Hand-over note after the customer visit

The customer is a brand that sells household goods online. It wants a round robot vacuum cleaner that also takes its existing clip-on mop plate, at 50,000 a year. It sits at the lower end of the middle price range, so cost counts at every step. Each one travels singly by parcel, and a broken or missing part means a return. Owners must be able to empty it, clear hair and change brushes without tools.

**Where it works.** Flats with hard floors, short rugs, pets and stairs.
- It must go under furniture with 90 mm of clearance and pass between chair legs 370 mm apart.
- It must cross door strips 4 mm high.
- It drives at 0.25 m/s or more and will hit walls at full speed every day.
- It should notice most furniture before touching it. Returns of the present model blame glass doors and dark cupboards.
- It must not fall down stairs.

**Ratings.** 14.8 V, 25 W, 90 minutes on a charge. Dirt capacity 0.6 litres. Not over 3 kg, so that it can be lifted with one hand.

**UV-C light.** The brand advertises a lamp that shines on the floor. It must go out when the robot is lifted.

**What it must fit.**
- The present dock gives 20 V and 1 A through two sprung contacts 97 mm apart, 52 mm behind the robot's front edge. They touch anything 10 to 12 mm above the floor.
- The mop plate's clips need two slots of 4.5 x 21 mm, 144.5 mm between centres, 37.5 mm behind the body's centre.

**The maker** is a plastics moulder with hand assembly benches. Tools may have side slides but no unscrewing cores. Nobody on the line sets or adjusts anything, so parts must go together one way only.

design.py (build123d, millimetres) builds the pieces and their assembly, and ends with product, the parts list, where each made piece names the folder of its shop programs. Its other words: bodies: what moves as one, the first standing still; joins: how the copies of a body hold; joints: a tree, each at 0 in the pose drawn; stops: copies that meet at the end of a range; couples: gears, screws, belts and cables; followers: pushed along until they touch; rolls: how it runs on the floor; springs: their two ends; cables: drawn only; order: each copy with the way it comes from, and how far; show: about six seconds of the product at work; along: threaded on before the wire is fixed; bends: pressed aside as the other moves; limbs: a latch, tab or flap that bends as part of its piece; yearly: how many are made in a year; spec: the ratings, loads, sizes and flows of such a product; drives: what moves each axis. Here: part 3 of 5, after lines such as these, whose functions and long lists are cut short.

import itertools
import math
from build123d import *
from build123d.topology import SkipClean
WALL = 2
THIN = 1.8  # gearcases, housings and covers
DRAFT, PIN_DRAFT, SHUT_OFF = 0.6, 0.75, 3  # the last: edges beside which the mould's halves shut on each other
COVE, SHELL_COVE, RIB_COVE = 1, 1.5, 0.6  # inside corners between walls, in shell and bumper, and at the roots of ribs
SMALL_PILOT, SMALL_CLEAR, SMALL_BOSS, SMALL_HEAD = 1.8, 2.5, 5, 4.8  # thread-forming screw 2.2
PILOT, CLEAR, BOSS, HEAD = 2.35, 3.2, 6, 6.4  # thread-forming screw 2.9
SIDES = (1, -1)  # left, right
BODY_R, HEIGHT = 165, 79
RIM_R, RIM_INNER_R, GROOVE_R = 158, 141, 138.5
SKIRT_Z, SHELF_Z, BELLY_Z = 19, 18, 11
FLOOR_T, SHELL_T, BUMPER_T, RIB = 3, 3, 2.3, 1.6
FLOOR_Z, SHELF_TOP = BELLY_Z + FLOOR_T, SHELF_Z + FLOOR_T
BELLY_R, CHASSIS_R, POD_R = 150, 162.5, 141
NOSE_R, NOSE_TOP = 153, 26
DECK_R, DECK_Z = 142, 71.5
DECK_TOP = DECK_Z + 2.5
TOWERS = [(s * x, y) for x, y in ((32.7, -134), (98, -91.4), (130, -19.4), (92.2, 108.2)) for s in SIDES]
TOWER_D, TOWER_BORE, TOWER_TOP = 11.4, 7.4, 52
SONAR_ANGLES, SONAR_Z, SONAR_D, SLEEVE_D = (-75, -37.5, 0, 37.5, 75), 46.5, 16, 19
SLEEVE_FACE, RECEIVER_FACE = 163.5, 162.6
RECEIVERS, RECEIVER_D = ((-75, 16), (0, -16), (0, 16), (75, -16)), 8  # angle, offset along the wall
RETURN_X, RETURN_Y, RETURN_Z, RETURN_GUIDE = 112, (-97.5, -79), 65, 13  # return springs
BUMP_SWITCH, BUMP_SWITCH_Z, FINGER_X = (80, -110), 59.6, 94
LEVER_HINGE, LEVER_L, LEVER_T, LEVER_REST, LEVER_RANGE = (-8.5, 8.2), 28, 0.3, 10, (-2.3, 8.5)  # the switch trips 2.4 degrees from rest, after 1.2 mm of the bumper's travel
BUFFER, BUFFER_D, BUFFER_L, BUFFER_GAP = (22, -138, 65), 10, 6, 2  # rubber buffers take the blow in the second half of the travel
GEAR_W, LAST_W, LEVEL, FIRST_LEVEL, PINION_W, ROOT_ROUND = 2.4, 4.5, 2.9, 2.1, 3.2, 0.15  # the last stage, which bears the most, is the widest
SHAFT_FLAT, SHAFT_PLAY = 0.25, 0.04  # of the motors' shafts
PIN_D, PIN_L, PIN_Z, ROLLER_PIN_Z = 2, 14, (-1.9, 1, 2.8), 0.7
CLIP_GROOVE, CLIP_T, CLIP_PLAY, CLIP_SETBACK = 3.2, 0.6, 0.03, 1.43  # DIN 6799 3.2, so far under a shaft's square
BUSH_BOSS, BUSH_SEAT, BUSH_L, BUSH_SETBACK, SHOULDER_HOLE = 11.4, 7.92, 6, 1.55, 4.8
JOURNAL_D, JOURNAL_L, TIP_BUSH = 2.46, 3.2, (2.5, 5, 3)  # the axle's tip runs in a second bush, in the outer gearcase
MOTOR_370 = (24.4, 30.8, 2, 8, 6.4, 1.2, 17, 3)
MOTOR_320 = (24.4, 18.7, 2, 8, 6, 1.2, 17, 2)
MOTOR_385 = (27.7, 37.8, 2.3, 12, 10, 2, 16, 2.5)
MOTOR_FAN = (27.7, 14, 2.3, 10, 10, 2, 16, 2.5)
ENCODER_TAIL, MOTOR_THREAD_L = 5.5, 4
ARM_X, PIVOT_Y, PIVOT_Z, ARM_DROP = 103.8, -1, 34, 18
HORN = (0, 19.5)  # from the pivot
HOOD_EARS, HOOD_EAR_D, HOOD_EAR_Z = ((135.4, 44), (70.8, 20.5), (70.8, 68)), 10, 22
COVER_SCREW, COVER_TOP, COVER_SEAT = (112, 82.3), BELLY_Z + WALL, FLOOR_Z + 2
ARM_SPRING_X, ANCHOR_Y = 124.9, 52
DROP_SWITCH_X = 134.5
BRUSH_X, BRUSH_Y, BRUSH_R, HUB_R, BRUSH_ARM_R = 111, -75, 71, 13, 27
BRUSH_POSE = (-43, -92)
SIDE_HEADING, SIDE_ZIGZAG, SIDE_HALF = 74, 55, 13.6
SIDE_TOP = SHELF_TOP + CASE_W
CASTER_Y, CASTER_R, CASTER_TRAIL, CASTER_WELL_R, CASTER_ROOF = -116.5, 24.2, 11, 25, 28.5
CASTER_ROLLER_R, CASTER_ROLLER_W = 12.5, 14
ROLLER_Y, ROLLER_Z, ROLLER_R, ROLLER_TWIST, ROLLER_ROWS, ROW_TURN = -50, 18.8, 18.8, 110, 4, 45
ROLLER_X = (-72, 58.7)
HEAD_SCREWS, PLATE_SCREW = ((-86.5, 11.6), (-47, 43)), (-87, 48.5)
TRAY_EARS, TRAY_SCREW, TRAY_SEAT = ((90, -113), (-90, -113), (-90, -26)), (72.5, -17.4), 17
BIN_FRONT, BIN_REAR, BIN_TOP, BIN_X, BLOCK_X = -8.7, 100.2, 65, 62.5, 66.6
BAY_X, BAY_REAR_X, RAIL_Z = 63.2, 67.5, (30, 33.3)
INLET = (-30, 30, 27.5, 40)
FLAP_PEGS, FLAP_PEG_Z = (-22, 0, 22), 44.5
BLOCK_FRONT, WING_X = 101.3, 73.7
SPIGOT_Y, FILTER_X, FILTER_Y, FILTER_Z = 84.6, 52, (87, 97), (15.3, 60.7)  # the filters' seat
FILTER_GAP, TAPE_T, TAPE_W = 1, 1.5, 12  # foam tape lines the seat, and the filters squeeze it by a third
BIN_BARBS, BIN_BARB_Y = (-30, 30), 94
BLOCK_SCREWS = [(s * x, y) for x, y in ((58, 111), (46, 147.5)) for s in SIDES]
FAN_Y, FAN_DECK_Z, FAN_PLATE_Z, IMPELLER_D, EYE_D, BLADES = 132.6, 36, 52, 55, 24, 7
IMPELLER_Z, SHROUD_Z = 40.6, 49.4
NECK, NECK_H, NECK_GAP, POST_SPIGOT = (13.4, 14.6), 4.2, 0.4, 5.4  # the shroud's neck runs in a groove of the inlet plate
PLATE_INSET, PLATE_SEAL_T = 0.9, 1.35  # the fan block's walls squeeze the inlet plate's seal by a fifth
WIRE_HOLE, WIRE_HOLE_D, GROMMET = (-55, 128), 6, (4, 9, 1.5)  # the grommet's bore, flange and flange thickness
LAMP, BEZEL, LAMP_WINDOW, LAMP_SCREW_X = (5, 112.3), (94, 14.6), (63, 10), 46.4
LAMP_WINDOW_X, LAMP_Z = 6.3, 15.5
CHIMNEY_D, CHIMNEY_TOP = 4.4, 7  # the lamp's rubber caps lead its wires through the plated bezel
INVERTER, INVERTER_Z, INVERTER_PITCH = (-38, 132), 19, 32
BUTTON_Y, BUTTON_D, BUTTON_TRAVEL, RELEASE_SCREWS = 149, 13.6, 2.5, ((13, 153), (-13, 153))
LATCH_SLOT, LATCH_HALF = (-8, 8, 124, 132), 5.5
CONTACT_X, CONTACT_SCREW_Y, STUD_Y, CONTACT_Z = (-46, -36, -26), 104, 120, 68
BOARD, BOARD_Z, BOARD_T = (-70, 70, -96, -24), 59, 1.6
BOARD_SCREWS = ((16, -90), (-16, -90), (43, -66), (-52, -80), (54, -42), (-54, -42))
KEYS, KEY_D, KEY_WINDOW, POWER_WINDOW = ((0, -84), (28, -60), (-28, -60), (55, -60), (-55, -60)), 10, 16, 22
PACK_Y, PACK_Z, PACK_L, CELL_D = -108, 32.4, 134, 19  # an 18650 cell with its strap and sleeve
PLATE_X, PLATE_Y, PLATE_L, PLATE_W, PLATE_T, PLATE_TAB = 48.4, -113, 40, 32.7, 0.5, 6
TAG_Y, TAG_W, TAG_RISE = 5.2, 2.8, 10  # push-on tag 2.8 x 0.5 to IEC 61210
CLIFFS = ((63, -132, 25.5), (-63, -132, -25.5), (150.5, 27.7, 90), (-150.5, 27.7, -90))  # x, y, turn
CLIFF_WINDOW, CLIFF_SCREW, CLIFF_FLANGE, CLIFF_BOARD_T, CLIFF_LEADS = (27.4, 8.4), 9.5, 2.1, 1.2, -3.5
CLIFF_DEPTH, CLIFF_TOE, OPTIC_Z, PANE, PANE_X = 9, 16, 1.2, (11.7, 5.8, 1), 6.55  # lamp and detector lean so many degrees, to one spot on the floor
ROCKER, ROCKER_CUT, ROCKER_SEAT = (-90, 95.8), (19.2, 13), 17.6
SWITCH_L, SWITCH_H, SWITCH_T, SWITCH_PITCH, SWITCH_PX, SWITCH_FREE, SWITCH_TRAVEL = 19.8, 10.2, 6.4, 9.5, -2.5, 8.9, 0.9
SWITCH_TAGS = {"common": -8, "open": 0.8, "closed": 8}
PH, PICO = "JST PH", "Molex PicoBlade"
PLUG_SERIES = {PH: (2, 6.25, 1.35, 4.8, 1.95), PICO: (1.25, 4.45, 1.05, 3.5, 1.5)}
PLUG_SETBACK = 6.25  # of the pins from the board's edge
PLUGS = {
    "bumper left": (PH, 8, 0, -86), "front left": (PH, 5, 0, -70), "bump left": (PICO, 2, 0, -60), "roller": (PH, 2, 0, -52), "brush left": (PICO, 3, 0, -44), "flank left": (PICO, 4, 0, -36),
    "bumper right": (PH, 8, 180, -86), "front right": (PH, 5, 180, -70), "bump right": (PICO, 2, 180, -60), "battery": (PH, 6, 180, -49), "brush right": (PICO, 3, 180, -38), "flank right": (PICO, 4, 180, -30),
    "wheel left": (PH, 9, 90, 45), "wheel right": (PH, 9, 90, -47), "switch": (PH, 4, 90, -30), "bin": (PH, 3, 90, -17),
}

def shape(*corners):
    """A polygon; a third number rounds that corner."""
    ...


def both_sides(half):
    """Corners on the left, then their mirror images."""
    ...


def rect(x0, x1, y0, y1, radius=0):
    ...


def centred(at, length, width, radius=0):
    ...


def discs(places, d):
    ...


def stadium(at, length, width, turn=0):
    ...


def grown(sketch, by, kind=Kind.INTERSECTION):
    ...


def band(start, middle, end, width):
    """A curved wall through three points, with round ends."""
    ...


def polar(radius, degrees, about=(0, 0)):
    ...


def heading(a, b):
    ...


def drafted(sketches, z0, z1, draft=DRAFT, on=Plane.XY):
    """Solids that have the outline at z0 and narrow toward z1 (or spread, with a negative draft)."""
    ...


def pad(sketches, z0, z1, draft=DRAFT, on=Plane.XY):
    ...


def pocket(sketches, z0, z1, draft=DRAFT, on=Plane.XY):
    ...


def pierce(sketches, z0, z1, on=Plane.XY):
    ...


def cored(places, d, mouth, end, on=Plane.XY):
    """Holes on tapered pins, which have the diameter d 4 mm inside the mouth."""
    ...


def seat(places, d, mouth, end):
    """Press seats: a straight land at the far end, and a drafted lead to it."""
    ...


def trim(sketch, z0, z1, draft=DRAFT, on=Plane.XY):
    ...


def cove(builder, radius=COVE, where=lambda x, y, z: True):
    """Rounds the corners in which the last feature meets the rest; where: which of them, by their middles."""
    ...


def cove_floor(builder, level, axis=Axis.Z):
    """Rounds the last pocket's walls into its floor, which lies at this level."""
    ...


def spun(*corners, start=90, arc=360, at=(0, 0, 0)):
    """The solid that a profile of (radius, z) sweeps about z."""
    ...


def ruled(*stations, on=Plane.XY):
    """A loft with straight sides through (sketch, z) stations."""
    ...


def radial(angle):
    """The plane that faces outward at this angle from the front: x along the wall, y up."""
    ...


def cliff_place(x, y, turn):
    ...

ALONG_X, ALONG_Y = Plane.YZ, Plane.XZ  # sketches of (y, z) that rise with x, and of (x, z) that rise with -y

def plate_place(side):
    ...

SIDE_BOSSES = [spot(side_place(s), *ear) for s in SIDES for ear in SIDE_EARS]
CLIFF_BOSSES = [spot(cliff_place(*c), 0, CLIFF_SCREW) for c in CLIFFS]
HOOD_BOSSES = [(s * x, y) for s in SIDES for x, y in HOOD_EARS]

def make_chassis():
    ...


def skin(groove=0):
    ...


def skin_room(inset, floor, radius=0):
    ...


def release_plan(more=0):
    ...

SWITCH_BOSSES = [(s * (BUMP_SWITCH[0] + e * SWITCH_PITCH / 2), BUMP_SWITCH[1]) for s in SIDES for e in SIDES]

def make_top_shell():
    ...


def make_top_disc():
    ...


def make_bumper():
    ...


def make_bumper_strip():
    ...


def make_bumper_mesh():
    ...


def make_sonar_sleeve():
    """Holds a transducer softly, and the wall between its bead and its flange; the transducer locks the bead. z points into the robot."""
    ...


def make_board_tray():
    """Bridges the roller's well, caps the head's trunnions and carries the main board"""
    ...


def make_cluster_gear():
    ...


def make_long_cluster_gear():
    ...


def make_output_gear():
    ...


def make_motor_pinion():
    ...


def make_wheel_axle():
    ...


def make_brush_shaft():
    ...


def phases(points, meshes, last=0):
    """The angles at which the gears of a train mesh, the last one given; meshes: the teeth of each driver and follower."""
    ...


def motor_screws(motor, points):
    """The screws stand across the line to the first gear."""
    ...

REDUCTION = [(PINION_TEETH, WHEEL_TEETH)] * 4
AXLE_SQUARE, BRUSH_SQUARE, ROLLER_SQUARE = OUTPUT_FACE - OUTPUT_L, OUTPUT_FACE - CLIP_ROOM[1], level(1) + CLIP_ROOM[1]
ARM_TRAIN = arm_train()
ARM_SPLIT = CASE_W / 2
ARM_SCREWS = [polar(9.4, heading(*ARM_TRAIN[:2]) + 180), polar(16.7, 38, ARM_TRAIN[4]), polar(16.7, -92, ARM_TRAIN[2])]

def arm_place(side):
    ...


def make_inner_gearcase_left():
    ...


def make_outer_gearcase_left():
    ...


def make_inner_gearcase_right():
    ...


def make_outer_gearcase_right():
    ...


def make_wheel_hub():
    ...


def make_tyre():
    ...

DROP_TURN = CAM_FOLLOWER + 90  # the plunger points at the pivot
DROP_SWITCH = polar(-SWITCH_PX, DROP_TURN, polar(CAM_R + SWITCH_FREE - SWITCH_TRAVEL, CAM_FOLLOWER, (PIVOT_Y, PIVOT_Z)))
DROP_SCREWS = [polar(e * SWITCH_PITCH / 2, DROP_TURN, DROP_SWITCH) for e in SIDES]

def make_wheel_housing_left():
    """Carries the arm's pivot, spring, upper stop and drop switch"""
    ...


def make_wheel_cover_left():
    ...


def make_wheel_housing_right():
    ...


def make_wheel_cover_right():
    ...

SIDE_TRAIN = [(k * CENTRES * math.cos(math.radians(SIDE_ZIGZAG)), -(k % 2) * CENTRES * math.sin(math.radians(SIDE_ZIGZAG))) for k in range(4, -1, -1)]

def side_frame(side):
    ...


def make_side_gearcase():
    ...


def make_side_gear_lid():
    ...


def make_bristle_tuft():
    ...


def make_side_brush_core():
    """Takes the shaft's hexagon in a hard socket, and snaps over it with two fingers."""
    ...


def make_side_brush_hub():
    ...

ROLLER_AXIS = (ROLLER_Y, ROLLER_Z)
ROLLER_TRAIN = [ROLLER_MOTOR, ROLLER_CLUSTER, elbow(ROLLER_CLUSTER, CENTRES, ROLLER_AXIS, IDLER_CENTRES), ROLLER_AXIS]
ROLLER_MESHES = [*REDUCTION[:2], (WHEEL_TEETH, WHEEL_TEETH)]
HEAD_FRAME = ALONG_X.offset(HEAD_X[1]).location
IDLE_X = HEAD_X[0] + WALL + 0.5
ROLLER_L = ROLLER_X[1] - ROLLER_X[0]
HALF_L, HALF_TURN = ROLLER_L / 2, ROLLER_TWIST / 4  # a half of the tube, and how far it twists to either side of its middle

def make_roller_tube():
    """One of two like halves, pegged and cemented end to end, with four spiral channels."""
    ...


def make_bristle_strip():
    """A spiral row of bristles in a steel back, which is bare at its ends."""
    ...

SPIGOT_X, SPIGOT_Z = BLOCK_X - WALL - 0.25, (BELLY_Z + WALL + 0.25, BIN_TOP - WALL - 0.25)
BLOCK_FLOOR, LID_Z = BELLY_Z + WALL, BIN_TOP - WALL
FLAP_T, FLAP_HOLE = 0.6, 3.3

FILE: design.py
FLAP = (INLET[0] - 3, INLET[1] + 3, INLET[2] - 2.5, FLAP_PEG_Z + 4.6)
FLAP_ROOT, FLAP_LIFT = FLAP_PEG_Z - 2.5, 60  # it is glued above this line, and the suction lifts it so many degrees


def make_inlet_flap():
    with BuildPart() as flap:
        pad(rect(*FLAP, 2), 0, FLAP_T, 0)
        pierce(discs([(x, FLAP_PEG_Z) for x in FLAP_PEGS], FLAP_HOLE), 0, FLAP_T)
    return flap.part


def filter_plan(inset, radius=0):
    return rect(inset - FILTER_X, FILTER_X - inset, FILTER_Z[0] + inset, FILTER_Z[1] - inset, radius)


def make_filter_tape():
    with BuildPart() as tape:
        pad(filter_plan(0, 1.5) - filter_plan(TAPE_T), 0, TAPE_W, 0)
    return tape.part


def make_dust_screen():
    """The coarse filter: a shallow basket whose rim is pushed into the foam of the filters' seat; z runs forward."""
    middle, depth = sum(FILTER_Z) / 2, 9
    with BuildPart() as screen:
        pad(filter_plan(FILTER_GAP, 0.6), 0, 2.4, 0)
        pad(filter_plan(FILTER_GAP + 0.4, 0.6), 2.4, depth)
        pocket(filter_plan(FILTER_GAP + 1.8), 0, depth - 1.2)
        pierce([centred((33 * bay + 2.9 * k, middle + row * 10), 1.7, 18) for bay in (-1, 0, 1) for k in range(-5, 6) for row in SIDES], depth - 2, depth)
    return screen.part


def make_hepa_filter():
    """Pleated medium in a frame; z runs forward."""
    low, high = FILTER_Z
    depth, pleats = FILTER_Y[1] - FILTER_Y[0], 24
    zigzag = [((FILTER_X - FILTER_GAP - 1) * (k / pleats - 1), 1 + k % 2 * (depth - 3)) for k in range(2 * pleats + 1)]
    with BuildPart() as cartridge:
        pad(filter_plan(FILTER_GAP, 0.6) - filter_plan(FILTER_GAP + 1.5), 0, depth, 0)
        pad(shape(*zigzag, *[(x, z + 1) for x, z in reversed(zigzag)]), FILTER_GAP + 1 - high, -low - FILTER_GAP - 1, 0, Plane.XZ)
    return cartridge.part


GASKET_T, GASKET_INSETS = 1.5, (0.2, WALL + 0.15)


def gasket_edges(inset):
    return -BLOCK_X + inset, BLOCK_X - inset, BELLY_Z + inset, BIN_TOP - inset, 3.2 - inset


def make_bin_gasket():
    with BuildPart() as gasket:
        pad(rect(*gasket_edges(GASKET_INSETS[0])), 0, GASKET_T, 0)
        pierce(rect(*gasket_edges(GASKET_INSETS[1])), 0, GASKET_T)
    return gasket.part


SEAL_STEP, SEAL_T, SEAL_L = 0.65, 1.05, 3
SEAL_W, SEAL_RAMP = 1.2, 0.8  # the ring's width, and the lead-in that leaves it a narrow crest


def spigot_nose(more=0):
    step = SEAL_STEP - more
    return rect(-SPIGOT_X + step, SPIGOT_X - step, SPIGOT_Z[0] + step, SPIGOT_Z[1] - step, 0.5 + more)


def make_spigot_seal():
    """Keeps the air of the barbs' windows out of the bin. It is 40 Shore A and only its crest touches, so the bin pulls off by hand; z runs forward"""
    with BuildPart() as seal:
        pad(spigot_nose(SEAL_T), 0, SEAL_W, 0)
        chamfer(seal.edges().group_by(Axis.Z)[-1], SEAL_RAMP)
        pierce(spigot_nose(), 0, SEAL_L)
    return seal.part


def block_plan(gap):
    """The inside of the fan block at half its height, less gap; its corners are rounded about those of the inlet plate."""
    half = BLOCK_X - WALL - PLATE_INSET
    plate = discs([(0, 0)], 2 * (162.3 - PLATE_INSET)) & rect(-half, half, BLOCK_FRONT + 2.1 + PLATE_INSET, 170)
    return grown(plate, PLATE_INSET - gap, Kind.ARC) if gap < PLATE_INSET else plate


INVERTER_SCREWS = [(INVERTER[0] + e * INVERTER_PITCH / 2, INVERTER[1]) for e in SIDES]
LAMP_SCREW, LAMP_PEG = (LAMP_SCREW_X, LAMP[1]), (2 * LAMP[0] - LAMP_SCREW_X, LAMP[1])
BEZEL_TOP, LAMP_SEAT, REFLECTOR_TOP = BELLY_Z + 1.4, BELLY_Z + 3.4, 20.8
EXHAUST = [rect(s * x - 1.2, s * x + 1.2, FAN_DECK_Z + 3, FAN_PLATE_Z - 1) for s in SIDES for x in range(22, 59, 4)]
VENT_Z = (24, 30)
VENTS = [rect(x - 1.2, x + 1.2, *VENT_Z) for x in range(-12, 13, 4)]  # air bled through the scroll's deck cools motor and inverter and leaves here


def make_block_base():
    with BuildPart() as room:
        add(spun((0, BLOCK_FLOOR), (BELLY_R - 0.6, BLOCK_FLOOR), (162.05, SKIRT_Z + WALL), (162.6, BIN_TOP + 1), (0, BIN_TOP + 1)))
        trim(rect(-BLOCK_X + 2.2, BLOCK_X - 2.2, BLOCK_FRONT + 2.3, 170), BELLY_Z, HEIGHT, -0.5)
        fillet(room.edges().filter_by(lambda edge: edge.center().Z < BIN_TOP), COVE)
        pocket(discs(BLOCK_SCREWS, BOSS), FAN_DECK_Z, BELLY_Z, -DRAFT)
        pocket(discs(INVERTER_SCREWS, SMALL_BOSS), INVERTER_Z, BELLY_Z, -DRAFT)
        pocket(discs([LAMP_SCREW], SMALL_BOSS), LAMP_SEAT + 6.5, BELLY_Z, -DRAFT)
        pocket([centred(LAMP_SCREW, 12.4, 17.6), centred(LAMP_PEG, 14.4, 17.6)], LAMP_SEAT + 0.2, BELLY_Z, 0)
        pocket(centred(LAMP_SCREW, 11, 11), LAMP_SEAT + WALL, BELLY_Z, 0)
    with BuildPart() as wings:
        add(spun((162.8, SKIRT_Z), (BODY_R, SKIRT_Z), (BODY_R - 0.43, BIN_TOP), (163.2, BIN_TOP), start=50, arc=80))
        trim(rect(-WING_X, WING_X, 130, 175), SKIRT_Z - 1, HEIGHT)
    with BuildPart() as base:
        add(spun((0, BELLY_Z), (BELLY_R, BELLY_Z, 12), (CHASSIS_R, SKIRT_Z), (163.5, SKIRT_Z), (163.5, LID_Z), (0, LID_Z)))
        add(ruled(*[(rect(-BLOCK_X - more, BLOCK_X + more, 90, 175), z) for more, z in ((0, BELLY_Z - 1), (0.2, RAIL_Z[0] + 1.5), (-0.15, BIN_TOP))]), mode=Mode.INTERSECT)
        pierce(rect(-80, 80, 80, BLOCK_FRONT), 0, HEIGHT)
        add(wings.part)
        pad([rect(s * (BLOCK_X - 1), s * (BAY_REAR_X + 2.2), BLOCK_FRONT + 3, 138) for s in SIDES], RAIL_Z[0], RAIL_Z[1] - 0.3, 0)  # rails
        add(room.part, mode=Mode.SUBTRACT)
        # the spigot that carries the filters and goes into the bin
        pad(rect(-SPIGOT_X, SPIGOT_X, *SPIGOT_Z, 1), -BLOCK_FRONT, -SPIGOT_Y - SEAL_L, DRAFT, ALONG_Y)
        pad(spigot_nose(), -SPIGOT_Y - SEAL_L, -SPIGOT_Y, 0, ALONG_Y)
        pocket([filter_plan(-0.1, 1.5), *[rect(s * (FILTER_X + 1.7), s * (SPIGOT_X - THIN), FILTER_Z[0], FILTER_Z[1], 1.5) for s in SIDES]], -SPIGOT_Y, -BLOCK_FRONT, 0.5, ALONG_Y)
        cove_floor(base, BLOCK_FRONT, Axis.Y)
        pad([rect(x - 0.7, x + 0.7, FILTER_Z[0] - 1, FAN_PLATE_Z) for x in (-40, 0, 40)], -BLOCK_FRONT - 1, -FILTER_Y[1], DRAFT, ALONG_Y)
        cove(base, RIB_COVE, lambda x, y, z: y > FILTER_Y[1] + 0.1)
        pierce(rect(-FILTER_X + 2, FILTER_X - 2, FAN_PLATE_Z + WALL, FILTER_Z[1] - 0.3, 1), -BLOCK_FRONT - 3, -BLOCK_FRONT + 2, ALONG_Y)
        for x in BIN_BARBS:  # ramped both ways: the bin is pulled off to empty it
            pad(shape((BIN_BARB_Y + 0.6, SPIGOT_Z[1] - 0.5), (BIN_BARB_Y - 0.55, SPIGOT_Z[1] + 0.85), (BIN_BARB_Y - 1.1, SPIGOT_Z[1] + 0.85), (BIN_BARB_Y - 3.8, SPIGOT_Z[1] - 0.5)), x - 5, x + 5, 0, ALONG_X)
        pierce(EXHAUST + VENTS, -170, -149, ALONG_Y)
        # the lamp's opening
        pierce(stadium(LAMP, BEZEL[0] + 0.4, BEZEL[1] + 0.4), BELLY_Z - 1, BEZEL_TOP)
        pierce(centred((LAMP_WINDOW_X, LAMP[1]), LAMP_WINDOW[0] + 3.4, BEZEL[1] + 0.4), BELLY_Z, REFLECTOR_TOP)
        pierce(discs([LAMP_SCREW], 7.8), BELLY_Z, LAMP_SEAT)
        pierce(discs([LAMP_PEG], 3), BELLY_Z, REFLECTOR_TOP)
        cored([LAMP_SCREW], SMALL_PILOT, LAMP_SEAT, LAMP_SEAT + 6.5)
        cored(INVERTER_SCREWS, SMALL_PILOT, INVERTER_Z, BLOCK_FLOOR)
        cored(BLOCK_SCREWS, PILOT, FAN_DECK_Z, FLOOR_Z + 3)
    return base.part


FAN = (0, FAN_Y)
FAN_SCREWS = [(e * MOTOR_FAN[6] / 2, FAN_Y) for e in SIDES]

def make_fan_scroll():
    """The motor's deck with the two walls of a double volute"""
    top, r = FAN_DECK_Z + WALL, IMPELLER_D / 2
    with BuildPart() as scroll:
        pad(block_plan(0.2), FAN_DECK_Z, top, 0)
        pad([band(polar(r + 2.2, start, FAN), polar(r + 7, start + 35, FAN), polar(r + 13, start + 70, FAN), 1.6) for start in (-68, 122)], top - 1, FAN_PLATE_Z)
        cove(scroll, RIB_COVE)
        pad(discs(BLOCK_SCREWS, 7.8), top, FAN_PLATE_Z, PIN_DRAFT)
        pad(discs(BLOCK_SCREWS, POST_SPIGOT), FAN_PLATE_Z, FAN_PLATE_Z + THIN - 0.2, 0)  # these centre the inlet plate on the impeller
        pierce([discs([FAN], MOTOR_FAN[4] + 0.1), discs(FAN_SCREWS, MOTOR_FAN[7] + 0.3), discs([(s * WIRE_HOLE[0], WIRE_HOLE[1]) for s in SIDES], WIRE_HOLE_D)], FAN_DECK_Z, FAN_PLATE_Z)
        pocket(discs(BLOCK_SCREWS, CLEAR), FAN_DECK_Z, FAN_PLATE_Z + THIN, -0.5)
    return scroll.part


def make_fan_plate():
    top, eye, groove_top = FAN_PLATE_Z + THIN, EYE_D / 2, SHROUD_Z + NECK_H + NECK_GAP
    inner, outer = NECK[0] - NECK_GAP, NECK[1] + NECK_GAP
    with BuildPart() as plate:
        pad(block_plan(PLATE_INSET), FAN_PLATE_Z, top, 0)
        pierce([discs([FAN], 2 * outer), discs(BLOCK_SCREWS, POST_SPIGOT + 0.15), discs([WIRE_HOLE], WIRE_HOLE_D)], FAN_PLATE_Z, top)
        add(spun((eye, FAN_PLATE_Z), (inner, FAN_PLATE_Z), (inner, groove_top), (outer, groove_top), (outer, top - 1), (outer + 1.4, top - 1), (outer + 1.3, groove_top + 1.3), (eye + 0.05, groove_top + 1.3, 1), at=(*FAN, 0)))
    return plate.part


def make_plate_seal():
    """Parts the fan's pressure side from its suction side"""
    with BuildPart() as seal:
        pad(block_plan(PLATE_INSET - PLATE_SEAL_T), 0, THIN, 0)
        pierce(block_plan(PLATE_INSET), 0, THIN)
    return seal.part


def blade_points(k):
    return [polar(r, 360 * k / BLADES - sweep) for r, sweep in ((EYE_D / 2 + 0.5, 0), (19.5, 30), (IMPELLER_D / 2 - 0.9, 52))]


BLADE_PEGS = [blade_points(k)[1] for k in range(BLADES)]


def make_impeller():
    height = SHROUD_Z - IMPELLER_Z
    with BuildPart() as impeller:
        add(spun((0, 0), (IMPELLER_D / 2 + 1, 0), (IMPELLER_D / 2 + 1, 1.4), (3.3, 1.4, 1), (3, 5.4), (0, 5.4)))
        pad([band(*blade_points(k), 1.5) for k in range(BLADES)], 1, height, 1)
        cove(impeller, 0.8)
        trim(discs([(0, 0)], IMPELLER_D), 0, height, 0)
        pad(discs(BLADE_PEGS, 1.1), height, height + 1, 0)  # these locate the shroud for welding
        seat([(0, 0)], MOTOR_FAN[2] - SHAFT_PLAY - 0.05, 0, 5.4)
    return impeller.part


def make_impeller_shroud():
    eye = EYE_D / 2
    with BuildPart() as shroud:
        add(spun((eye, 0, 0.8), (IMPELLER_D / 2, 0), (IMPELLER_D / 2, 1.3), (NECK[1], 1.3), (NECK[1] - 0.03, NECK_H), (NECK[0] + 0.03, NECK_H), (NECK[0], 1.3), (eye, 1.3)))
        pierce(discs(BLADE_PEGS, 1.2), 0, 2)
    return shroud.part


STUDS = [(x, STUD_Y) for x in CONTACT_X]
STUD_D, STUD_HEAD, STUD_L, STUD_Z = 3, (5.6, 0.9), 5.6, BIN_TOP - 0.7
STUD_SHANK, STUD_TAIL_D = 2.8, 1.6


def make_block_lid():
    foot = FAN_PLATE_Z + THIN
    with BuildPart() as lid:
        pad(discs([(0, 0)], 2 * 163.1) & rect(-BLOCK_X, BLOCK_X, BLOCK_FRONT, 170), LID_Z, BIN_TOP, 0)
        pad(discs(BLOCK_SCREWS, 9.6), LID_Z + 1, foot)
        cove(lid)
        pocket(discs(BLOCK_SCREWS, HEAD), BIN_TOP, foot + 1.6)
        pad(discs(STUDS, 7), LID_Z, LID_Z - 1.2, 0)
        pad(discs([(0, BUTTON_Y)], 4.4), BIN_TOP, BIN_TOP + 3, 0)  # the button's spring stands on this
        pierce(discs(STUDS, STUD_HEAD[0] + 0.2), STUD_Z, BIN_TOP)
        pierce([discs(BLOCK_SCREWS, CLEAR), discs(STUDS, STUD_D - 0.04), discs(RELEASE_SCREWS, SMALL_CLEAR)], foot, BIN_TOP)
    return lid.part


def make_contact_stud():
    """Its lead is soldered to the thin tail first, and drawn through the lid before the stud is pressed in."""
    d, t = STUD_HEAD
    with BuildPart() as stud:
        add(spun((0, -STUD_L), (STUD_TAIL_D / 2, -STUD_L), (STUD_TAIL_D / 2, -STUD_SHANK - 0.4), (STUD_D / 2, -STUD_SHANK), (STUD_D / 2, 0), (d / 2, 0), (d / 2, t, 0.6), (0, t)))
    return stud.part


BUTTON_FLANGE_Z, BUTTON_ARM, BUTTON_ROOM = 73, (68.4, 70.6), BUTTON_D + 3.6


def arm_way():
    """The button's arm is keyed here, so that the button cannot turn its hook away from the slot in the deck."""
    return drafted(rect(-LATCH_HALF - 0.25, LATCH_HALF + 0.25, 135, BUTTON_Y), BUTTON_FLANGE_Z, BIN_TOP - 1, -SHUT_OFF)


def make_release_housing():
    with BuildPart() as room:
        add(skin_room(WALL, DECK_Z))
        trim(grown(release_plan() & rect(-40, 40, 0, 167), -1.8), BIN_TOP - 1, HEIGHT)
        cove(room, where=lambda x, y, z: z > BIN_TOP and y > RIM_INNER_R + 2)
        pocket(discs(RELEASE_SCREWS, SMALL_BOSS), BIN_TOP - 1, HEIGHT, -DRAFT)
        cove(room, RIB_COVE)
        pocket(discs([(0, BUTTON_Y)], BUTTON_D + 3.4), BUTTON_FLANGE_Z, HEIGHT, -DRAFT)
    with BuildPart() as housing:
        add(skin())
        trim(release_plan(), BIN_TOP, HEIGHT + 1)
        add(room.part, mode=Mode.SUBTRACT)
        add(arm_way(), mode=Mode.SUBTRACT)
        pocket(discs([(0, BUTTON_Y)], BUTTON_ROOM), BIN_TOP - 1, BUTTON_FLANGE_Z)
        pocket(discs([(0, BUTTON_Y)], BUTTON_D + 0.55), BIN_TOP, HEIGHT + 1)
        cored(RELEASE_SCREWS, SMALL_PILOT, BIN_TOP, HEIGHT - WALL)
    return housing.part


def make_release_button():
    r, foot = BUTTON_D / 2, BIN_TOP + BUTTON_TRAVEL
    low, high = BUTTON_ARM
    catch = LATCH_SLOT[3] - 0.05  # the boot holds the bin back against its hook
    with BuildPart() as button:
        add(spun((r - 1.7, foot), (r + 1.5, foot), (r + 1.45, BUTTON_FLANGE_Z), (r, BUTTON_FLANGE_Z), (r - 0.1, HEIGHT, 0.6), (0, HEIGHT), (0, HEIGHT - THIN), (r - 1.85, HEIGHT - THIN), at=(0, BUTTON_Y, 0)))
        pad(rect(-LATCH_HALF, LATCH_HALF, catch - 6.5, BUTTON_Y - r + 1), low, high, 0)
        pad(shape((catch, high), (catch, DECK_TOP - 0.4), (catch - 1, DECK_TOP - 0.4), (catch - 6.5, high)), -LATCH_HALF, LATCH_HALF, 0, ALONG_X)  # the hook, with its lead-in
    return button.part


LAMP_ENDS = [LAMP_WINDOW_X + e * (LAMP_WINDOW[0] / 2 - 3) for e in SIDES]


def reflector(more):
    """The trough behind the lamp, grown by more."""
    at, (length, width) = (LAMP_WINDOW_X, LAMP[1]), LAMP_WINDOW
    with BuildPart() as trough:
        pad(stadium(at, length + 2 * more, width + 2 * more), BELLY_Z, REFLECTOR_TOP - 1.3 + more)
        fillet(trough.edges().group_by(Axis.Z)[-1], 2 + more)
    return trough.part


def make_lamp_bezel():
    with BuildPart() as bezel:
        pad(stadium(LAMP, *BEZEL), BELLY_Z, BEZEL_TOP, 0)
        add(reflector(1.3))
        add(reflector(0), mode=Mode.SUBTRACT)
        pad(discs([LAMP_SCREW], 7.4), BEZEL_TOP, LAMP_SEAT, 0)
        pad(discs([LAMP_PEG], 2.8), BEZEL_TOP, LAMP_SEAT + 0.6, 0)
        pierce(discs([LAMP_SCREW], SMALL_HEAD), BELLY_Z, LAMP_SEAT - 1.4)
        pierce([discs([LAMP_SCREW], SMALL_CLEAR), discs([(x, LAMP[1]) for x in LAMP_ENDS], CHIMNEY_D + 0.2)], BELLY_Z, REFLECTOR_TOP)
        pierce(centred((LAMP_SCREW_X - 0.8, LAMP[1]), 7.4, 8, 1), BELLY_Z, BELLY_Z + 0.4)
    return bezel.part


# Contacts, sensors and boards
def bent_strip(start, way, thickness, legs):
    """The section of a strip that lies on the left of its line: straights, and bends (degrees to the left, inside radius)."""
    under, over, at = [], [], start
    for leg in legs:
        if isinstance(leg, tuple):
            turn, radius = leg
            sign = math.copysign(1, turn)
            radii = (radius + thickness, radius) if turn > 0 else (radius, radius + thickness)
            centre = polar(radii[0], way + sign * 90, at)
            arcs = [[polar(r, way - sign * 90 + turn * f, centre) for f in (0, 0.5, 1)] for r in radii]
            under.append(Edge.make_three_point_arc(*arcs[0])), over.append(Edge.make_three_point_arc(*arcs[1]))
            at, way = arcs[0][2], way + turn
        else:
            end = polar(leg, way, at)
            under.append(Edge.make_line(at, end)), over.append(Edge.make_line(polar(thickness, way + 90, at), polar(thickness, way + 90, end)))
            at = end
    return Face(Wire([*under, *over, Edge.make_line(under[0] @ 0, over[0] @ 0), Edge.make_line(under[-1] @ 1, over[-1] @ 1)]))


LEAF_T, LEAF_W, LEAF_TAIL, LEAF_RADIUS, LEAF_EYE = 0.25, 5.6, 7, 1, 1.4
LEAF_SET = 5  # degrees that it is bent further than it sits: 1.1 N on its stud
LEAF_LEGS = [LEAF_TAIL + 5, (-15, LEAF_RADIUS), 10.4, (35, LEAF_RADIUS), 3.5]


def make_leaf_contact():
    """Its screw is the origin, and it reaches along x to its stud."""
    with BuildPart() as leaf:
        pad(bent_strip((-LEAF_TAIL, 0), 0, LEAF_T, LEAF_LEGS), -LEAF_W / 2, LEAF_W / 2, 0, ALONG_Y)
        pierce([discs([(0, 0)], SMALL_CLEAR), discs([(2 - LEAF_TAIL, 0)], LEAF_EYE)], -1, 1)
    return leaf.part


PLATE_CORNER = (14.6, 7)  # cut off the outer corners, along and across
PLATE_RISE, PLATE_FOLD, PLATE_RADIUS = FLOOR_T - 2 * PLATE_T + 0.05, 3, PLATE_T
PLATE_ROOT, PLATE_RELIEF = PLATE_L / 2 - PLATE_RADIUS - PLATE_T, (0.4, 0.8)


def plate_plan():
    x, y = PLATE_L / 2, PLATE_W / 2
    half = [(-x, y, 1.5), (x - PLATE_CORNER[0], y, 2), (x, y - PLATE_CORNER[1], 2)]
    return shape(*half, *[(u, -v, r) for u, v, r in reversed(half)])


def charging_plate(legs):
    """The face lies on z = 0; a tab rises at each end, between two reliefs, and the lead's tag beside the outer one."""
    deep, wide = PLATE_RELIEF

    def finger(legs, y, width):
        return drafted(bent_strip((PLATE_ROOT - 1, 0), 0, PLATE_T, [1, (90, PLATE_RADIUS), *legs]), -y - width / 2, width / 2 - y, 0, ALONG_Y)[0]

    with BuildPart() as plate:
        pad(plate_plan(), 0, PLATE_T, 0)
        pierce([rect(e * (PLATE_ROOT - deep), e * PLATE_L, -PLATE_TAB / 2 - wide, far + wide) for e, far in ((-1, PLATE_TAB / 2), (1, TAG_Y + TAG_W / 2))], 0, PLATE_T)
        tab = finger(legs, 0, PLATE_TAB)
        add([tab, tab.rotate(Axis.Z, 180), finger([TAG_RISE], TAG_Y, TAG_W)])
    return plate.part


def make_charging_plate():
    return charging_plate([PLATE_RISE, (90, PLATE_RADIUS), PLATE_FOLD])


def cliff_plan():
    x, y = CLIFF_WINDOW[0] / 2 + 1.2, CLIFF_WINDOW[1] / 2 + 1.2
    return shape(*both_sides([(x, -y, 1), (x, y, 1), (4, y, 1), (4, CLIFF_SCREW + 3.5, 2)]))


def optic_x(z):
    """Where the axis of lamp or detector passes this height in the holder."""
    return (NOSE_TOP + z) * math.tan(math.radians(CLIFF_TOE))


OPTIC = Pos(optic_x(OPTIC_Z), 0, OPTIC_Z) * Rot(0, CLIFF_TOE, 0)  # the base of a 3 mm lamp, which looks along -z
OPTIC_PLACES = [OPTIC, Rot(0, 0, 180) * OPTIC]


def optic_bore():
    return spun((0, -4.5), (1.55, -4.5), (1.55, -1), (0, -1)).moved(OPTIC)


def optic_seat():
    """The leaning bore, and an upright pocket whose leaning floor aims the lamp by its flange."""
    with BuildPart() as room:
        pad(stadium((optic_x(OPTIC_Z), 0), 4.6, 4), -1, CLIFF_FLANGE, 0)
        add(spun((0, -1), (5, -1), (5, 5), (0, 5)).moved(OPTIC), mode=Mode.INTERSECT)
        add(optic_bore())
    return room.part


def make_cliff_holder():
    """Opaque; it hangs from its flange at z = 0, and its divider runs from the board to the outside face."""
    length, width = CLIFF_WINDOW
    panes = [(e * PANE_X, 0) for e in SIDES]
    with BuildPart() as holder:
        pad(cliff_plan(), 0, CLIFF_FLANGE, 0)
        pad(centred((0, 0), length - 0.3, width - 0.3), 0, -CLIFF_DEPTH)
        pocket([centred(at, PANE[0] - 1, PANE[1] - 1) for at in panes], -CLIFF_DEPTH, -1.5)
        pierce([centred(at, PANE[0] + 0.2, PANE[1] + 0.2) for at in panes], -CLIFF_DEPTH, PANE[2] - CLIFF_DEPTH)
        add([optic_seat(), optic_seat().rotate(Axis.Z, 180)], mode=Mode.SUBTRACT)
        pierce(centred((0, CLIFF_LEADS), 12.8, 2), CLIFF_FLANGE - 1.1, CLIFF_FLANGE)  # room for the leads' joints
        pierce(discs([(0, CLIFF_SCREW)], SMALL_CLEAR), 0, CLIFF_FLANGE)
    return holder.part


def make_cliff_window():
    """Lamp and detector have a pane each, so that no light passes between them."""
    with BuildPart() as pane:
        pad(centred((0, 0), *PANE[:2], 0.4), 0, PANE[2], 0)
    return pane.part


def make_cliff_board():
    with BuildPart() as board:
        pad(cliff_plan(), 0, CLIFF_BOARD_T, 0)
        pierce(discs([(0, CLIFF_SCREW)], SMALL_CLEAR), 0, CLIFF_BOARD_T)
    return board.part


def make_main_board():
    with BuildPart() as board:
        pad(rect(*BOARD, 2), 0, BOARD_T, 0)
        pierce(discs(BOARD_SCREWS, SMALL_CLEAR), 0, BOARD_T)
    return board.part


# Springs, drawn as tubes: wire, outside diameter, active coils, free length, fitted length, ends
ARM_SPRING_Y = (PIVOT_Y + 1.85, ANCHOR_Y - 2.15)
ARM_SPRING = (0.8, 6.4, 34, 39.5, ARM_SPRING_Y[1] - ARM_SPRING_Y[0], "hooks")  # 6.6 N: with the wheel's rated thrust it still leaves the arm on its stop
RETURN_SPRING = (0.45, 5.4, 10, 23, RETURN_Y[1] - RETURN_Y[0], "closed")
BUTTON_SPRING = (0.5, 6, 6, 15.5, HEIGHT - THIN - BIN_TOP, "closed")
TOUCH_SPRING = (0.5, KEY_D, 4, 16, DECK_TOP - BOARD_Z - BOARD_T, "closed")


def coil(spring):
    wire, outer, _, _, fitted, _ = spring
    with BuildPart() as tube:
        pad(discs([(0, 0)], outer), 0, fitted, 0)
        pierce(discs([(0, 0)], outer - 2 * wire), 0, fitted)
    return tube.part


def make_arm_spring():
    return coil(ARM_SPRING)


def make_return_spring():
    return coil(RETURN_SPRING)


def make_button_spring():
    return coil(BUTTON_SPRING)


def make_touch_spring():
    return coil(TOUCH_SPRING)


# Bought parts, to their catalogue sizes
def motor_can(motor, tail=0):
    """The front seats on z = 0 and the shaft points to +z; the screws lie along x."""
    d, length, shaft, _, boss, boss_h, pitch, thread = motor
    with BuildPart() as can:
        add(spun((0, boss_h), (boss / 2, boss_h), (boss / 2, 0), (d / 2, 0, 0.9), (d / 2, 2.5 - length), (d / 2 - 0.5, 2.5 - length), (d / 2 - 0.5, -length), (3.2, -length), (3.2, -length - 1), (0, -length - 1)))
        pierce(discs([(0, 0)], shaft), -length - 2 if tail else -4, boss_h)
        pierce(discs([(e * pitch / 2, 0) for e in SIDES], thread), -MOTOR_THREAD_L, 0)
        pad([centred((0, e * d / 3), 2.2, 0.4) for e in SIDES], -length, -length - (1 if tail else 2.5), 0)  # terminals
    return can.part


def motor_shaft(motor, tail=0, flat=True):
    _, length, shaft, reach = motor[:4]
    with BuildPart() as rotor:
        pad(discs([(0, 0)], shaft - SHAFT_PLAY), -length - tail if tail else -3.9, reach, 0)
        chamfer(rotor.edges().group_by(Axis.Z)[-1], 0.2)
        if flat:
            pierce(rect(shaft / 2 - SHAFT_FLAT - SHAFT_PLAY / 2, shaft, -shaft, shaft), FIRST_LEVEL, reach)
        if tail:
            pad(discs([(0, 0)], 12), -length - tail, -length - tail + 2.5, 0)  # the encoder's magnet
    return rotor.part


def make_encoder_board():
    back = -MOTOR_370[1] - 1
    with BuildPart() as board:
        pad(discs([(0, 0)], MOTOR_370[0] - 1) - discs([(0, 0)], 4), back, back - 1.2, 0)
        pad([centred(polar(8.2, turn), 3, 3) for turn in (135, 225)], back - 1.2, back - 3.2, 0)  # Hall sensors
        pad(centred((8.8, 0), 3.6, 10), back - 1.2, back - 4.6, 0)  # socket
    return board.part


def bush(bore, outside, length):
    with BuildPart() as sleeve:
        pad(discs([(0, 0)], outside) - discs([(0, 0)], bore + 0.03), 0, length, 0)
        chamfer(sleeve.edges().filter_by(GeomType.CIRCLE), 0.2)
    return sleeve.part


def dowel(d, length):
    with BuildPart() as pin:
        pad(discs([(0, 0)], d), 0, length, 0)
        chamfer(pin.edges().filter_by(GeomType.CIRCLE), 0.2)
    return pin.part


def pan_screw(d, length, head, height, point):
    with BuildPart() as screw:
        add(spun((0, -length), (0.1 * d if point else 0.38 * d, -length), (d / 2, (point or 0.12 * d) - length), (d / 2, 0), (head / 2, 0), (head / 2, 0.55 * height), (head / 3, height), (0, height)))
        pierce([centred((0, 0), 0.5 * head, 0.13 * head), centred((0, 0), 0.13 * head, 0.5 * head)], 0.45 * height, height)
    return screw.part


def tapping_screw(d, length):
    return pan_screw(d, length, 1.9 * d, 0.83 * d, 0.8 * d)


def make_e_clip():
    with BuildPart() as clip:
        pad(discs([(0, 0)], 7) - discs([(0, 0)], CLIP_GROOVE) - shape((0, 1.3), (1.4, 1.35), (3.7, 2.4), (3.7, -2.4), (1.4, -1.35), (0, -1.3)), 0, CLIP_T, 0)
    return clip.part


def make_grommet():
    """Its groove stands on z = 0."""
    bore, flange, t = GROMMET
    with BuildPart() as ring:
        add(spun((bore / 2, -t), (flange / 2, -t, 0.8), (flange / 2, 0), (WIRE_HOLE_D / 2, 0), (WIRE_HOLE_D / 2, THIN), (flange / 2, THIN), (flange / 2, THIN + t, 0.8), (bore / 2, THIN + t)))
    return ring.part


def make_microswitch():
    """Lies on z = 0, the origin between its holes; the plunger points to +y."""
    top = SWITCH_H - 2.9
    with BuildPart() as case:
        pad(rect(-SWITCH_L / 2, SWITCH_L / 2, -2.9, top, 0.4), 0, SWITCH_T, 0)
        pierce(discs([(e * SWITCH_PITCH / 2, 0) for e in SIDES], 2.35), 0, SWITCH_T)
        pierce(discs([(SWITCH_PX, SWITCH_T / 2)], 2.1), -top, 2.2 - top, ALONG_Y)
        pad([centred((x, -6.1), 0.5, 6.4) for x in SWITCH_TAGS.values()], 1.6, 4.8, 0)  # solder tabs
    return case.part


def make_microswitch_plunger():
    with BuildPart() as plunger:
        pad(discs([(SWITCH_PX, SWITCH_T / 2)], 2), -SWITCH_FREE, 2.8 - SWITCH_FREE, 0, ALONG_Y)
        fillet(plunger.edges().group_by(Axis.Y)[-1], 0.4)
    return plunger.part


def make_bump_switch():
    """A microswitch with ears for its lever."""
    x, y = LEVER_HINGE
    with BuildPart() as case:
        add(make_microswitch())
        pad(discs([(SWITCH_PX, SWITCH_T / 2)], 2.1), 2.2 + 2.9 - SWITCH_H, -y + 0.2, 0, ALONG_Y)  # the plunger, pressed home
        for z in (0, SWITCH_T - 1):
            pad(rect(x - 1.2, x + 1.2, y - 1.5, y + 1.3, 0.4), z, z + 1, 0)
        pierce(discs([LEVER_HINGE], 1.3), 0, SWITCH_T)
    return case.part


def make_bump_switch_lever():
    """Along x from its hinge."""
    with BuildPart() as lever:
        pad(rect(0, LEVER_L, -LEVER_T / 2, LEVER_T / 2), 1.1, SWITCH_T - 1.1, 0)
        pad(discs([(0, 0)], 1.2), 0.05, SWITCH_T - 0.05, 0)
    return lever.part


def make_buffer():
    with BuildPart() as buffer:
        add(spun((0, 0), (BUFFER_D / 2, 0), (BUFFER_D / 2 - 0.3, BUFFER_L, 1), (0, BUFFER_L)))
    return buffer.part


def make_optic():
    """A 3 mm lamp or phototransistor; its leads end under the board."""
    with BuildPart() as optic:
        add(spun((0, 0), (1.9, 0), (1.9, -1), (1.5, -1), (1.5, -5.3, 1.4), (0, -5.3)))
        pad([centred((0, e * 1.27), 0.5, 0.5) for e in SIDES], 0, 3, 0)
        add(Solid.make_box(40, 10, 10).moved(OPTIC.inverse() * Pos(-20, -5, CLIFF_FLANGE)), mode=Mode.SUBTRACT)
    return optic.part


RECEPTACLE_GRIP, RECEPTACLE_L = 6, 12.5


def make_receptacle():
    """Its mouth is z = 0; the lead is crimped in its barrel."""
    with BuildPart() as receptacle:
        pad(centred((0, 0), 1.9, TAG_W + 1, 0.5), 0, RECEPTACLE_GRIP + 0.5, 0)
        pad(discs([(0, 0)], 1.8), RECEPTACLE_GRIP, RECEPTACLE_L, 0)
        pierce(centred((0, 0), PLATE_T - 0.04, TAG_W + 0.1), 0, RECEPTACLE_GRIP + 0.1)
    return receptacle.part


ROCKER_TILT, ROCKER_RIM = 10, (21, 15, 2)


def make_rocker_switch():
    length, width = ROCKER_CUT
    with BuildPart() as housing:
        pad(centred((0, 0), *ROCKER_RIM[:2], 1), 0, ROCKER_RIM[2], 0)
        pad(centred((0, 0), length - 0.3, width - 0.3), -12.5, 0, 0)
        pad([shape((e * (length / 2 - 0.2), -1.6), (e * (length / 2 + 0.5), -2.9), (e * (length / 2 - 0.2), -8)) for e in SIDES], -2.9, 2.9, 0, ALONG_Y)  # snap wedges
        pierce(centred((0, 0), length - 2.3, width - 1.7), -4.6, 3)
        pierce(discs([(0, 1)], 1.3), 0.4 - width / 2, width / 2 - 0.4, ALONG_Y)
        pad([centred((x, 0), 0.8, 4.8) for x in (0, 7)], -20, -12.5, 0)  # tabs
    return housing.part


def make_rocker():
    """Drawn level, about its pivot."""
    r, width = ROCKER_CUT[0] / 2 - 1.3, ROCKER_CUT[1]
    rise = 1.3 + r * math.tan(math.radians(ROCKER_TILT))
    with BuildPart() as rocker:
        pad(discs([(0, 0)], 2 * r) & shape((0, 1.3), (r, rise), (r, -2), (-r, -2), (-r, rise)), 1 - width / 2, width / 2 - 1, 0, ALONG_Y)
        pad(discs([(0, 0)], 1.2), 0.45 - width / 2, width / 2 - 0.45, 0, ALONG_Y)
    return rocker.part


def make_rocker_cap():
    with BuildPart() as cap:
        pad(centred((0, 0), ROCKER_RIM[0] + 2.4, ROCKER_RIM[1] + 2.4, 2.2), 0, 6.6, 0)
        fillet(cap.edges().group_by(Axis.Z)[-1], 1.5)
        pierce(centred((0, 0), ROCKER_RIM[0] - 0.1, ROCKER_RIM[1] - 0.1, 1), 0, 5.6)
    return cap.part


def make_transducer():
    """Its face is z = 0, and z points into the robot."""
    with BuildPart() as can:
        add(spun((0, 0.8), (SONAR_D / 2 - 1.2, 0.8), (SONAR_D / 2 - 1.2, 0), (SONAR_D / 2, 0, 0.4), (SONAR_D / 2, 10), (0, 10)))
        pad(discs([(e * 4, 0) for e in SIDES], 1), 10, 12, 0)
    return can.part


def make_ir_receiver():
    with BuildPart() as eye:
        r = RECEIVER_D / 2 - 0.03
        add(spun((0, 0), (r - 1, 0), (r, 0.3), (r, 1.9), (r + 0.7, 1.9), (r + 0.7, 6.5), (0, 6.5)))
    return eye.part


def make_battery_pack():
    """Four 18650 cells, two long and two high, in shrink sleeve; along z from its middle."""
    with BuildPart() as pack:
        pad([discs([(0, e * CELL_D / 2) for e in SIDES], CELL_D), centred((0, 0), CELL_D - 3, CELL_D)], -PACK_L / 2, PACK_L / 2, 0)
    return pack.part


PACK_PAD = (80, 8, 1.5)


def make_pack_pad():
    with BuildPart() as foam:
        pad(centred((0, 0), *PACK_PAD[:2], 1), 0, PACK_PAD[2], 0)
    return foam.part


def make_uv_tube():
    with BuildPart() as tube:
        pad(discs([(0, 0)], 6), LAMP_ENDS[1] + 1, LAMP_ENDS[0] - 1, 0, ALONG_X)
    return tube.part


def make_uv_tube_cap():
    """Fills the reflector's end, and has the joint of tube and lead potted in it; x points outward from its lead."""
    with BuildPart() as cap:
        pad(stadium((-7, 0), 20, LAMP_WINDOW[1]) & rect(-2.6, 5, -6, 6), -3.6, 2.2, DRAFT)
        pad(centred((-0.8, 0), 3.6, 5), 2.2, 3.95, 0)
        pad(discs([(0, 0)], CHIMNEY_D), 2.2, CHIMNEY_TOP, 0)
        pierce(discs([(0, 0)], 6), -3, -1, ALONG_X)
    return cap.part


def make_lamp_inverter():
    with BuildPart() as module:
        pad(centred((0, 0), INVERTER_PITCH + 6, 17, 1.5), 0, 1.2, 0)
        pad([centred((4, 0), 14, 13), centred((-8, 4), 5, 5), discs([(-8, -4)], 5)], 1.2, 8, 0)  # transformer, capacitor and choke
        pierce(discs([(e * INVERTER_PITCH / 2, 0) for e in SIDES], SMALL_CLEAR), 0, 1.2)
    return module.part


def socket(series, pins):
    """A keyed socket with its plug; the pins stand on the origin and the wires leave along x."""
    pitch, mouth, back, height, margin = PLUG_SERIES[series]
    half = pitch * (pins - 1) / 2 + margin
    with BuildPart() as pair:
        pad(rect(-back, mouth, -half, half), 0, height, 0)
        pad(rect(mouth, mouth + 2, 0.1 - half, half - 0.1), 0.3, height - 0.1, 0)
        pierce(rect(2, mouth, 1.4 - half, half - 1.4), height - 0.6, height)  # the key's slot
    return pair.part


def plug_place(name):
    facing, along = PLUGS[name][2:]
    at = {0: (BOARD[1] - PLUG_SETBACK, along), 180: (BOARD[0] + PLUG_SETBACK, along), 90: (along, BOARD[3] - PLUG_SETBACK)}[facing]
    return Pos(*at, BOARD_Z + BOARD_T) * Rot(0, 0, facing)


# Where the copies lie
OVER = Rot(180, 0, 0)
BOARD_TOP = BOARD_Z + BOARD_T
PINION_Z = FIRST_LEVEL + 0.1
HANDS = dict(zip(SIDES, ("left", "right")))


def down(places, z):
    return [Pos(*at, z) for at in places]


def up(places, z):
    return [Pos(*at, z) * OVER for at in places]


def facing_front(y, x=0, z=0):
    return Pos(x, y, z) * ALONG_Y.location


def facing_left(x, y, z):
    return Pos(x, y, z) * ALONG_X.location


def in_bumper(angle, along, radius):
    return radial(angle).location * Pos(along, SONAR_Z, radius) * OVER


class Train:
    """A motor and its gears in a frame; side -1 turns all of it over."""

    def __init__(self, name, frame, motor, points, meshes, last=0, side=1):
        self.name, self.frame, self.motor, self.points, self.meshes, self.side = name, frame, motor, points, meshes, side
        self.angles = phases(points, meshes, last)
        self.axis = tuple(round(c) for c in Plane(frame).z_dir * side)

    def place(self, at, z, turn=0):
        return self.frame * Pos(*at, self.side * z) * Rot(0, 0, turn) * (OVER if self.side < 0 else Pos())

    def gear(self, k, z):
        return self.place(self.points[k], z, self.angles[k])

    def shaft(self, square):
        """Where the output shaft's square begins, with x toward the train."""
        return self.place(self.points[-1], square, heading(self.points[-1], self.points[-2]))

    def can(self):
        return self.place(self.points[0], 0, heading(*self.points[:2]) + 90)

    def screws(self):
        return [self.place(at, THIN) for at in motor_screws(self.motor, self.points)]


WHEELS = [Train(f"{HANDS[s]} wheel", arm_place(s), MOTOR_370, ARM_TRAIN, REDUCTION, side=s) for s in SIDES]
BRUSHES = [Train(f"{HANDS[s]} brush", side_frame(s), MOTOR_320, SIDE_TRAIN, REDUCTION, SIDE_HEADING - pose) for s, pose in zip(SIDES, BRUSH_POSE)]
ROLLER = Train("roller", HEAD_FRAME, MOTOR_385, ROLLER_TRAIN, ROLLER_MESHES)
LONG_TRAINS = WHEELS + BRUSHES
BRUSH_PLACES = [Pos(s * BRUSH_X, BRUSH_Y) * Rot(0, 0, pose) for s, pose in zip(SIDES, BRUSH_POSE)]
SQUARES = [*[t.shaft(AXLE_SQUARE) for t in WHEELS], *[t.shaft(BRUSH_SQUARE) * OVER for t in BRUSHES], ROLLER.shaft(ROLLER_SQUARE)]
ROLLER_PLACE = facing_left(ROLLER_X[0], *ROLLER_AXIS)
ROW_PLACES = [ROLLER_PLACE * Rot(0, 0, ROW_TURN + 360 * k / ROLLER_ROWS) for k in range(ROLLER_ROWS)]
TUBE_PLACES = [ROW_PLACES[0] * end * Rot(0, 0, HALF_TURN) for end in (Pos(), Pos(0, 0, ROLLER_L) * Rot(0, 0, ROLLER_TWIST) * OVER)]
IDLE_PLACE = facing_left(IDLE_X, *ROLLER_AXIS)
BUMP_PLACES = [Pos(*BUMP_SWITCH, BUMP_SWITCH_Z + SWITCH_T) * OVER, Pos(-BUMP_SWITCH[0], BUMP_SWITCH[1], BUMP_SWITCH_Z) * Rot(0, 0, 180)]
PLATE_PLACES = [plate_place(s) * Pos(0, 0, BELLY_Z - PLATE_T) for s in SIDES]
TAG_PLACES = [place * Pos(PLATE_L / 2 - PLATE_T / 2, TAG_Y, PLATE_T + PLATE_RADIUS + TAG_RISE - RECEPTACLE_GRIP) for place in PLATE_PLACES]
DROP_PLACES = [facing_left(x, *DROP_SWITCH) * Rot(0, 0, DROP_TURN) for x in (DROP_SWITCH_X, -DROP_SWITCH_X - SWITCH_T)]
CLIFF_PLACES = [cliff_place(*c) * Pos(0, 0, NOSE_TOP) for c in CLIFFS]
ROCKER_PLACE = Pos(*ROCKER, ROCKER_SEAT) * OVER
HORN_Z = PIVOT_Z + HORN[1]
CASTER_AXLE = (0, CASTER_Y + CASTER_TRAIL, CASTER_ROLLER_R)
SOCKET_NAMES = {(PH, 2): "Two-way socket", (PH, 3): "Three-way socket", (PH, 4): "Four-way socket", (PH, 5): "Five-way socket", (PH, 6): "Six-way socket", (PH, 8): "Eight-way socket",
                (PH, 9): "Nine-way socket", (PICO, 2): "Small two-way socket", (PICO, 3): "Small three-way socket", (PICO, 4): "Small four-way socket"}
SOCKETS = {kind: [name for name in PLUGS if PLUGS[name][:2] == kind] for kind in SOCKET_NAMES}

SHORT_SCREWS = {  # 2.2 x 6.5
    **{t.name: [t.place(at, ARM_SPLIT + THIN) for at in ARM_SCREWS] for t in WHEELS},
    "gearbox": [ROLLER.place(PLATE_SCREW, ARM_SPLIT + THIN)],
    "board": down(BOARD_SCREWS, BOARD_TOP),
    "inverter": down(INVERTER_SCREWS, INVERTER_Z + 1.2),
    "lamp": up([LAMP_SCREW], LAMP_SEAT - 1.4),
}
SWITCH_SCREWS = {  # 2.2 x 13
    **{t.name: [t.place((y - PIVOT_Y, z - PIVOT_Z), DROP_SWITCH_X + SWITCH_T - ARM_X) for y, z in DROP_SCREWS] for t in WHEELS},
    "bump": up(SWITCH_BOSSES, BUMP_SWITCH_Z),
}

SMALL_SCREWS = {  # 2.2 x 9.5
    "brushes": down(SIDE_BOSSES, SIDE_TOP),
    "head": [ROLLER.place(at, 2 * THIN) for at in HEAD_SCREWS],
    "cliff": down(CLIFF_BOSSES, NOSE_TOP + CLIFF_FLANGE + CLIFF_BOARD_T),
    "release": up(RELEASE_SCREWS, LID_Z),
}
BODY_SCREWS = {  # 2.9 x 9.5
    "shell": up(TOWERS, TOWER_TOP - WALL),
    "housings": down(HOOD_BOSSES, HOOD_EAR_Z + WALL),
    **{f"{HANDS[s]} wheel": up([(s * COVER_SCREW[0], COVER_SCREW[1])], COVER_SEAT - THIN) for s in SIDES},
    "tray": down(TRAY_EARS, 30),
    "tray rear": up([TRAY_SCREW], TRAY_SEAT - WALL),
}


def each(groups):
    return [place for places in groups.values() for place in places]


if __name__ == "__main__":
    inner_case, outer_case = make_inner_gearcase_left(), make_outer_gearcase_left()
    cluster, output, gear_pin, motor_pinion = make_cluster_gear(), make_output_gear(), dowel(PIN_D, PIN_L), make_motor_pinion()
    shaft_bush, brush_shaft, axle, hub, tyre = bush(4, 8, BUSH_L), make_brush_shaft(), make_wheel_axle(), make_wheel_hub(), make_tyre()
    wheel_motor, wheel_rotor, encoder = motor_can(MOTOR_370, ENCODER_TAIL), motor_shaft(MOTOR_370, ENCODER_TAIL), make_encoder_board()
    brush_motor, brush_rotor = motor_can(MOTOR_320), motor_shaft(MOTOR_320)
    side_case, side_lid, brush_hub, tuft = make_side_gearcase(), make_side_gear_lid(), make_side_brush_hub(), make_bristle_tuft()
    long_cluster, tip_bush, brush_core = make_long_cluster_gear(), bush(*TIP_BUSH), make_side_brush_core()
    tube, bristles = make_roller_tube(), make_bristle_strip()
    sleeve, transducer, receiver = make_sonar_sleeve(), make_transducer(), make_ir_receiver()
    switch, plunger, bump_switch, lever, buffer = make_microswitch(), make_microswitch_plunger(), make_bump_switch(), make_bump_switch_lever(), make_buffer()
    holder, window, optic, cliff_board = make_cliff_holder(), make_cliff_window(), make_optic(), make_cliff_board()
    plate, receptacle = make_charging_plate(), make_receptacle()
    leaf, stud, tube_cap = make_leaf_contact(), make_contact_stud(), make_uv_tube_cap()
    arm_spring, return_spring, touch_spring = make_arm_spring(), make_return_spring(), make_touch_spring()
    sockets, clip = {kind: socket(*kind) for kind in SOCKETS}, make_e_clip()
    m2_screw, m25_screw, m3_screw = pan_screw(2, 4, 4, 1.6, 0), pan_screw(2.5, 5, 5, 2.1, 0), pan_screw(3, 5, 5.6, 2.4, 0)
    contact_screw, short_screw, small_screw, switch_screw = (tapping_screw(2.2, length) for length in (5, 6.5, 9.5, 13))
    body_screw, block_screw = (tapping_screw(2.9, length) for length in (9.5, 32))

    assembly = Compound(children=[
        Pos() * make_chassis(),  # Chassis-1
        Pos() * make_top_shell(),  # Top shell-1
        Pos(0, 0, DECK_TOP) * make_top_disc(),  # Top disc-1
        Pos() * make_board_tray(),  # Board tray-1
        Pos() * make_bumper(),  # Bumper-1
        Pos() * make_bumper_strip(),  # Bumper strip-1
        Pos() * make_bumper_mesh(),  # Bumper mesh-1
        *[in_bumper(angle, 0, SLEEVE_FACE) * sleeve for angle in SONAR_ANGLES],  # Sonar sleeve
        *[in_bumper(angle, 0, SLEEVE_FACE) * transducer for angle in SONAR_ANGLES],  # Ultrasonic transducer
        *[in_bumper(angle, along, RECEIVER_FACE) * receiver for angle, along in RECEIVERS],  # Infrared receiver
        *[facing_front(RETURN_Y[1], s * RETURN_X, RETURN_Z) * return_spring for s in SIDES],  # Return spring
        *[facing_front(BUFFER[1], s * BUFFER[0], BUFFER[2]) * buffer for s in SIDES],  # Buffer
        *[place * bump_switch for place in BUMP_PLACES],  # Bump switch
        *[place * Pos(*LEVER_HINGE) * Rot(0, 0, LEVER_REST) * lever for place in BUMP_PLACES],  # Bump switch lever
        *[place * switch for place in DROP_PLACES],  # Microswitch
        *[place * Pos(0, -SWITCH_TRAVEL) * plunger for place in DROP_PLACES],  # Microswitch plunger
        Pos() * make_wheel_housing_left(),  # Left wheel housing-1
        Pos() * make_wheel_housing_right(),  # Right wheel housing-1
        Pos() * make_wheel_cover_left(),  # Left wheel cover-1
        Pos() * make_wheel_cover_right(),  # Right wheel cover-1
        arm_place(1) * inner_case,  # Left inner gearcase-1
        arm_place(1) * outer_case,  # Left outer gearcase-1
        arm_place(-1) * make_inner_gearcase_right(),  # Right inner gearcase-1
        arm_place(-1) * make_outer_gearcase_right(),  # Right outer gearcase-1
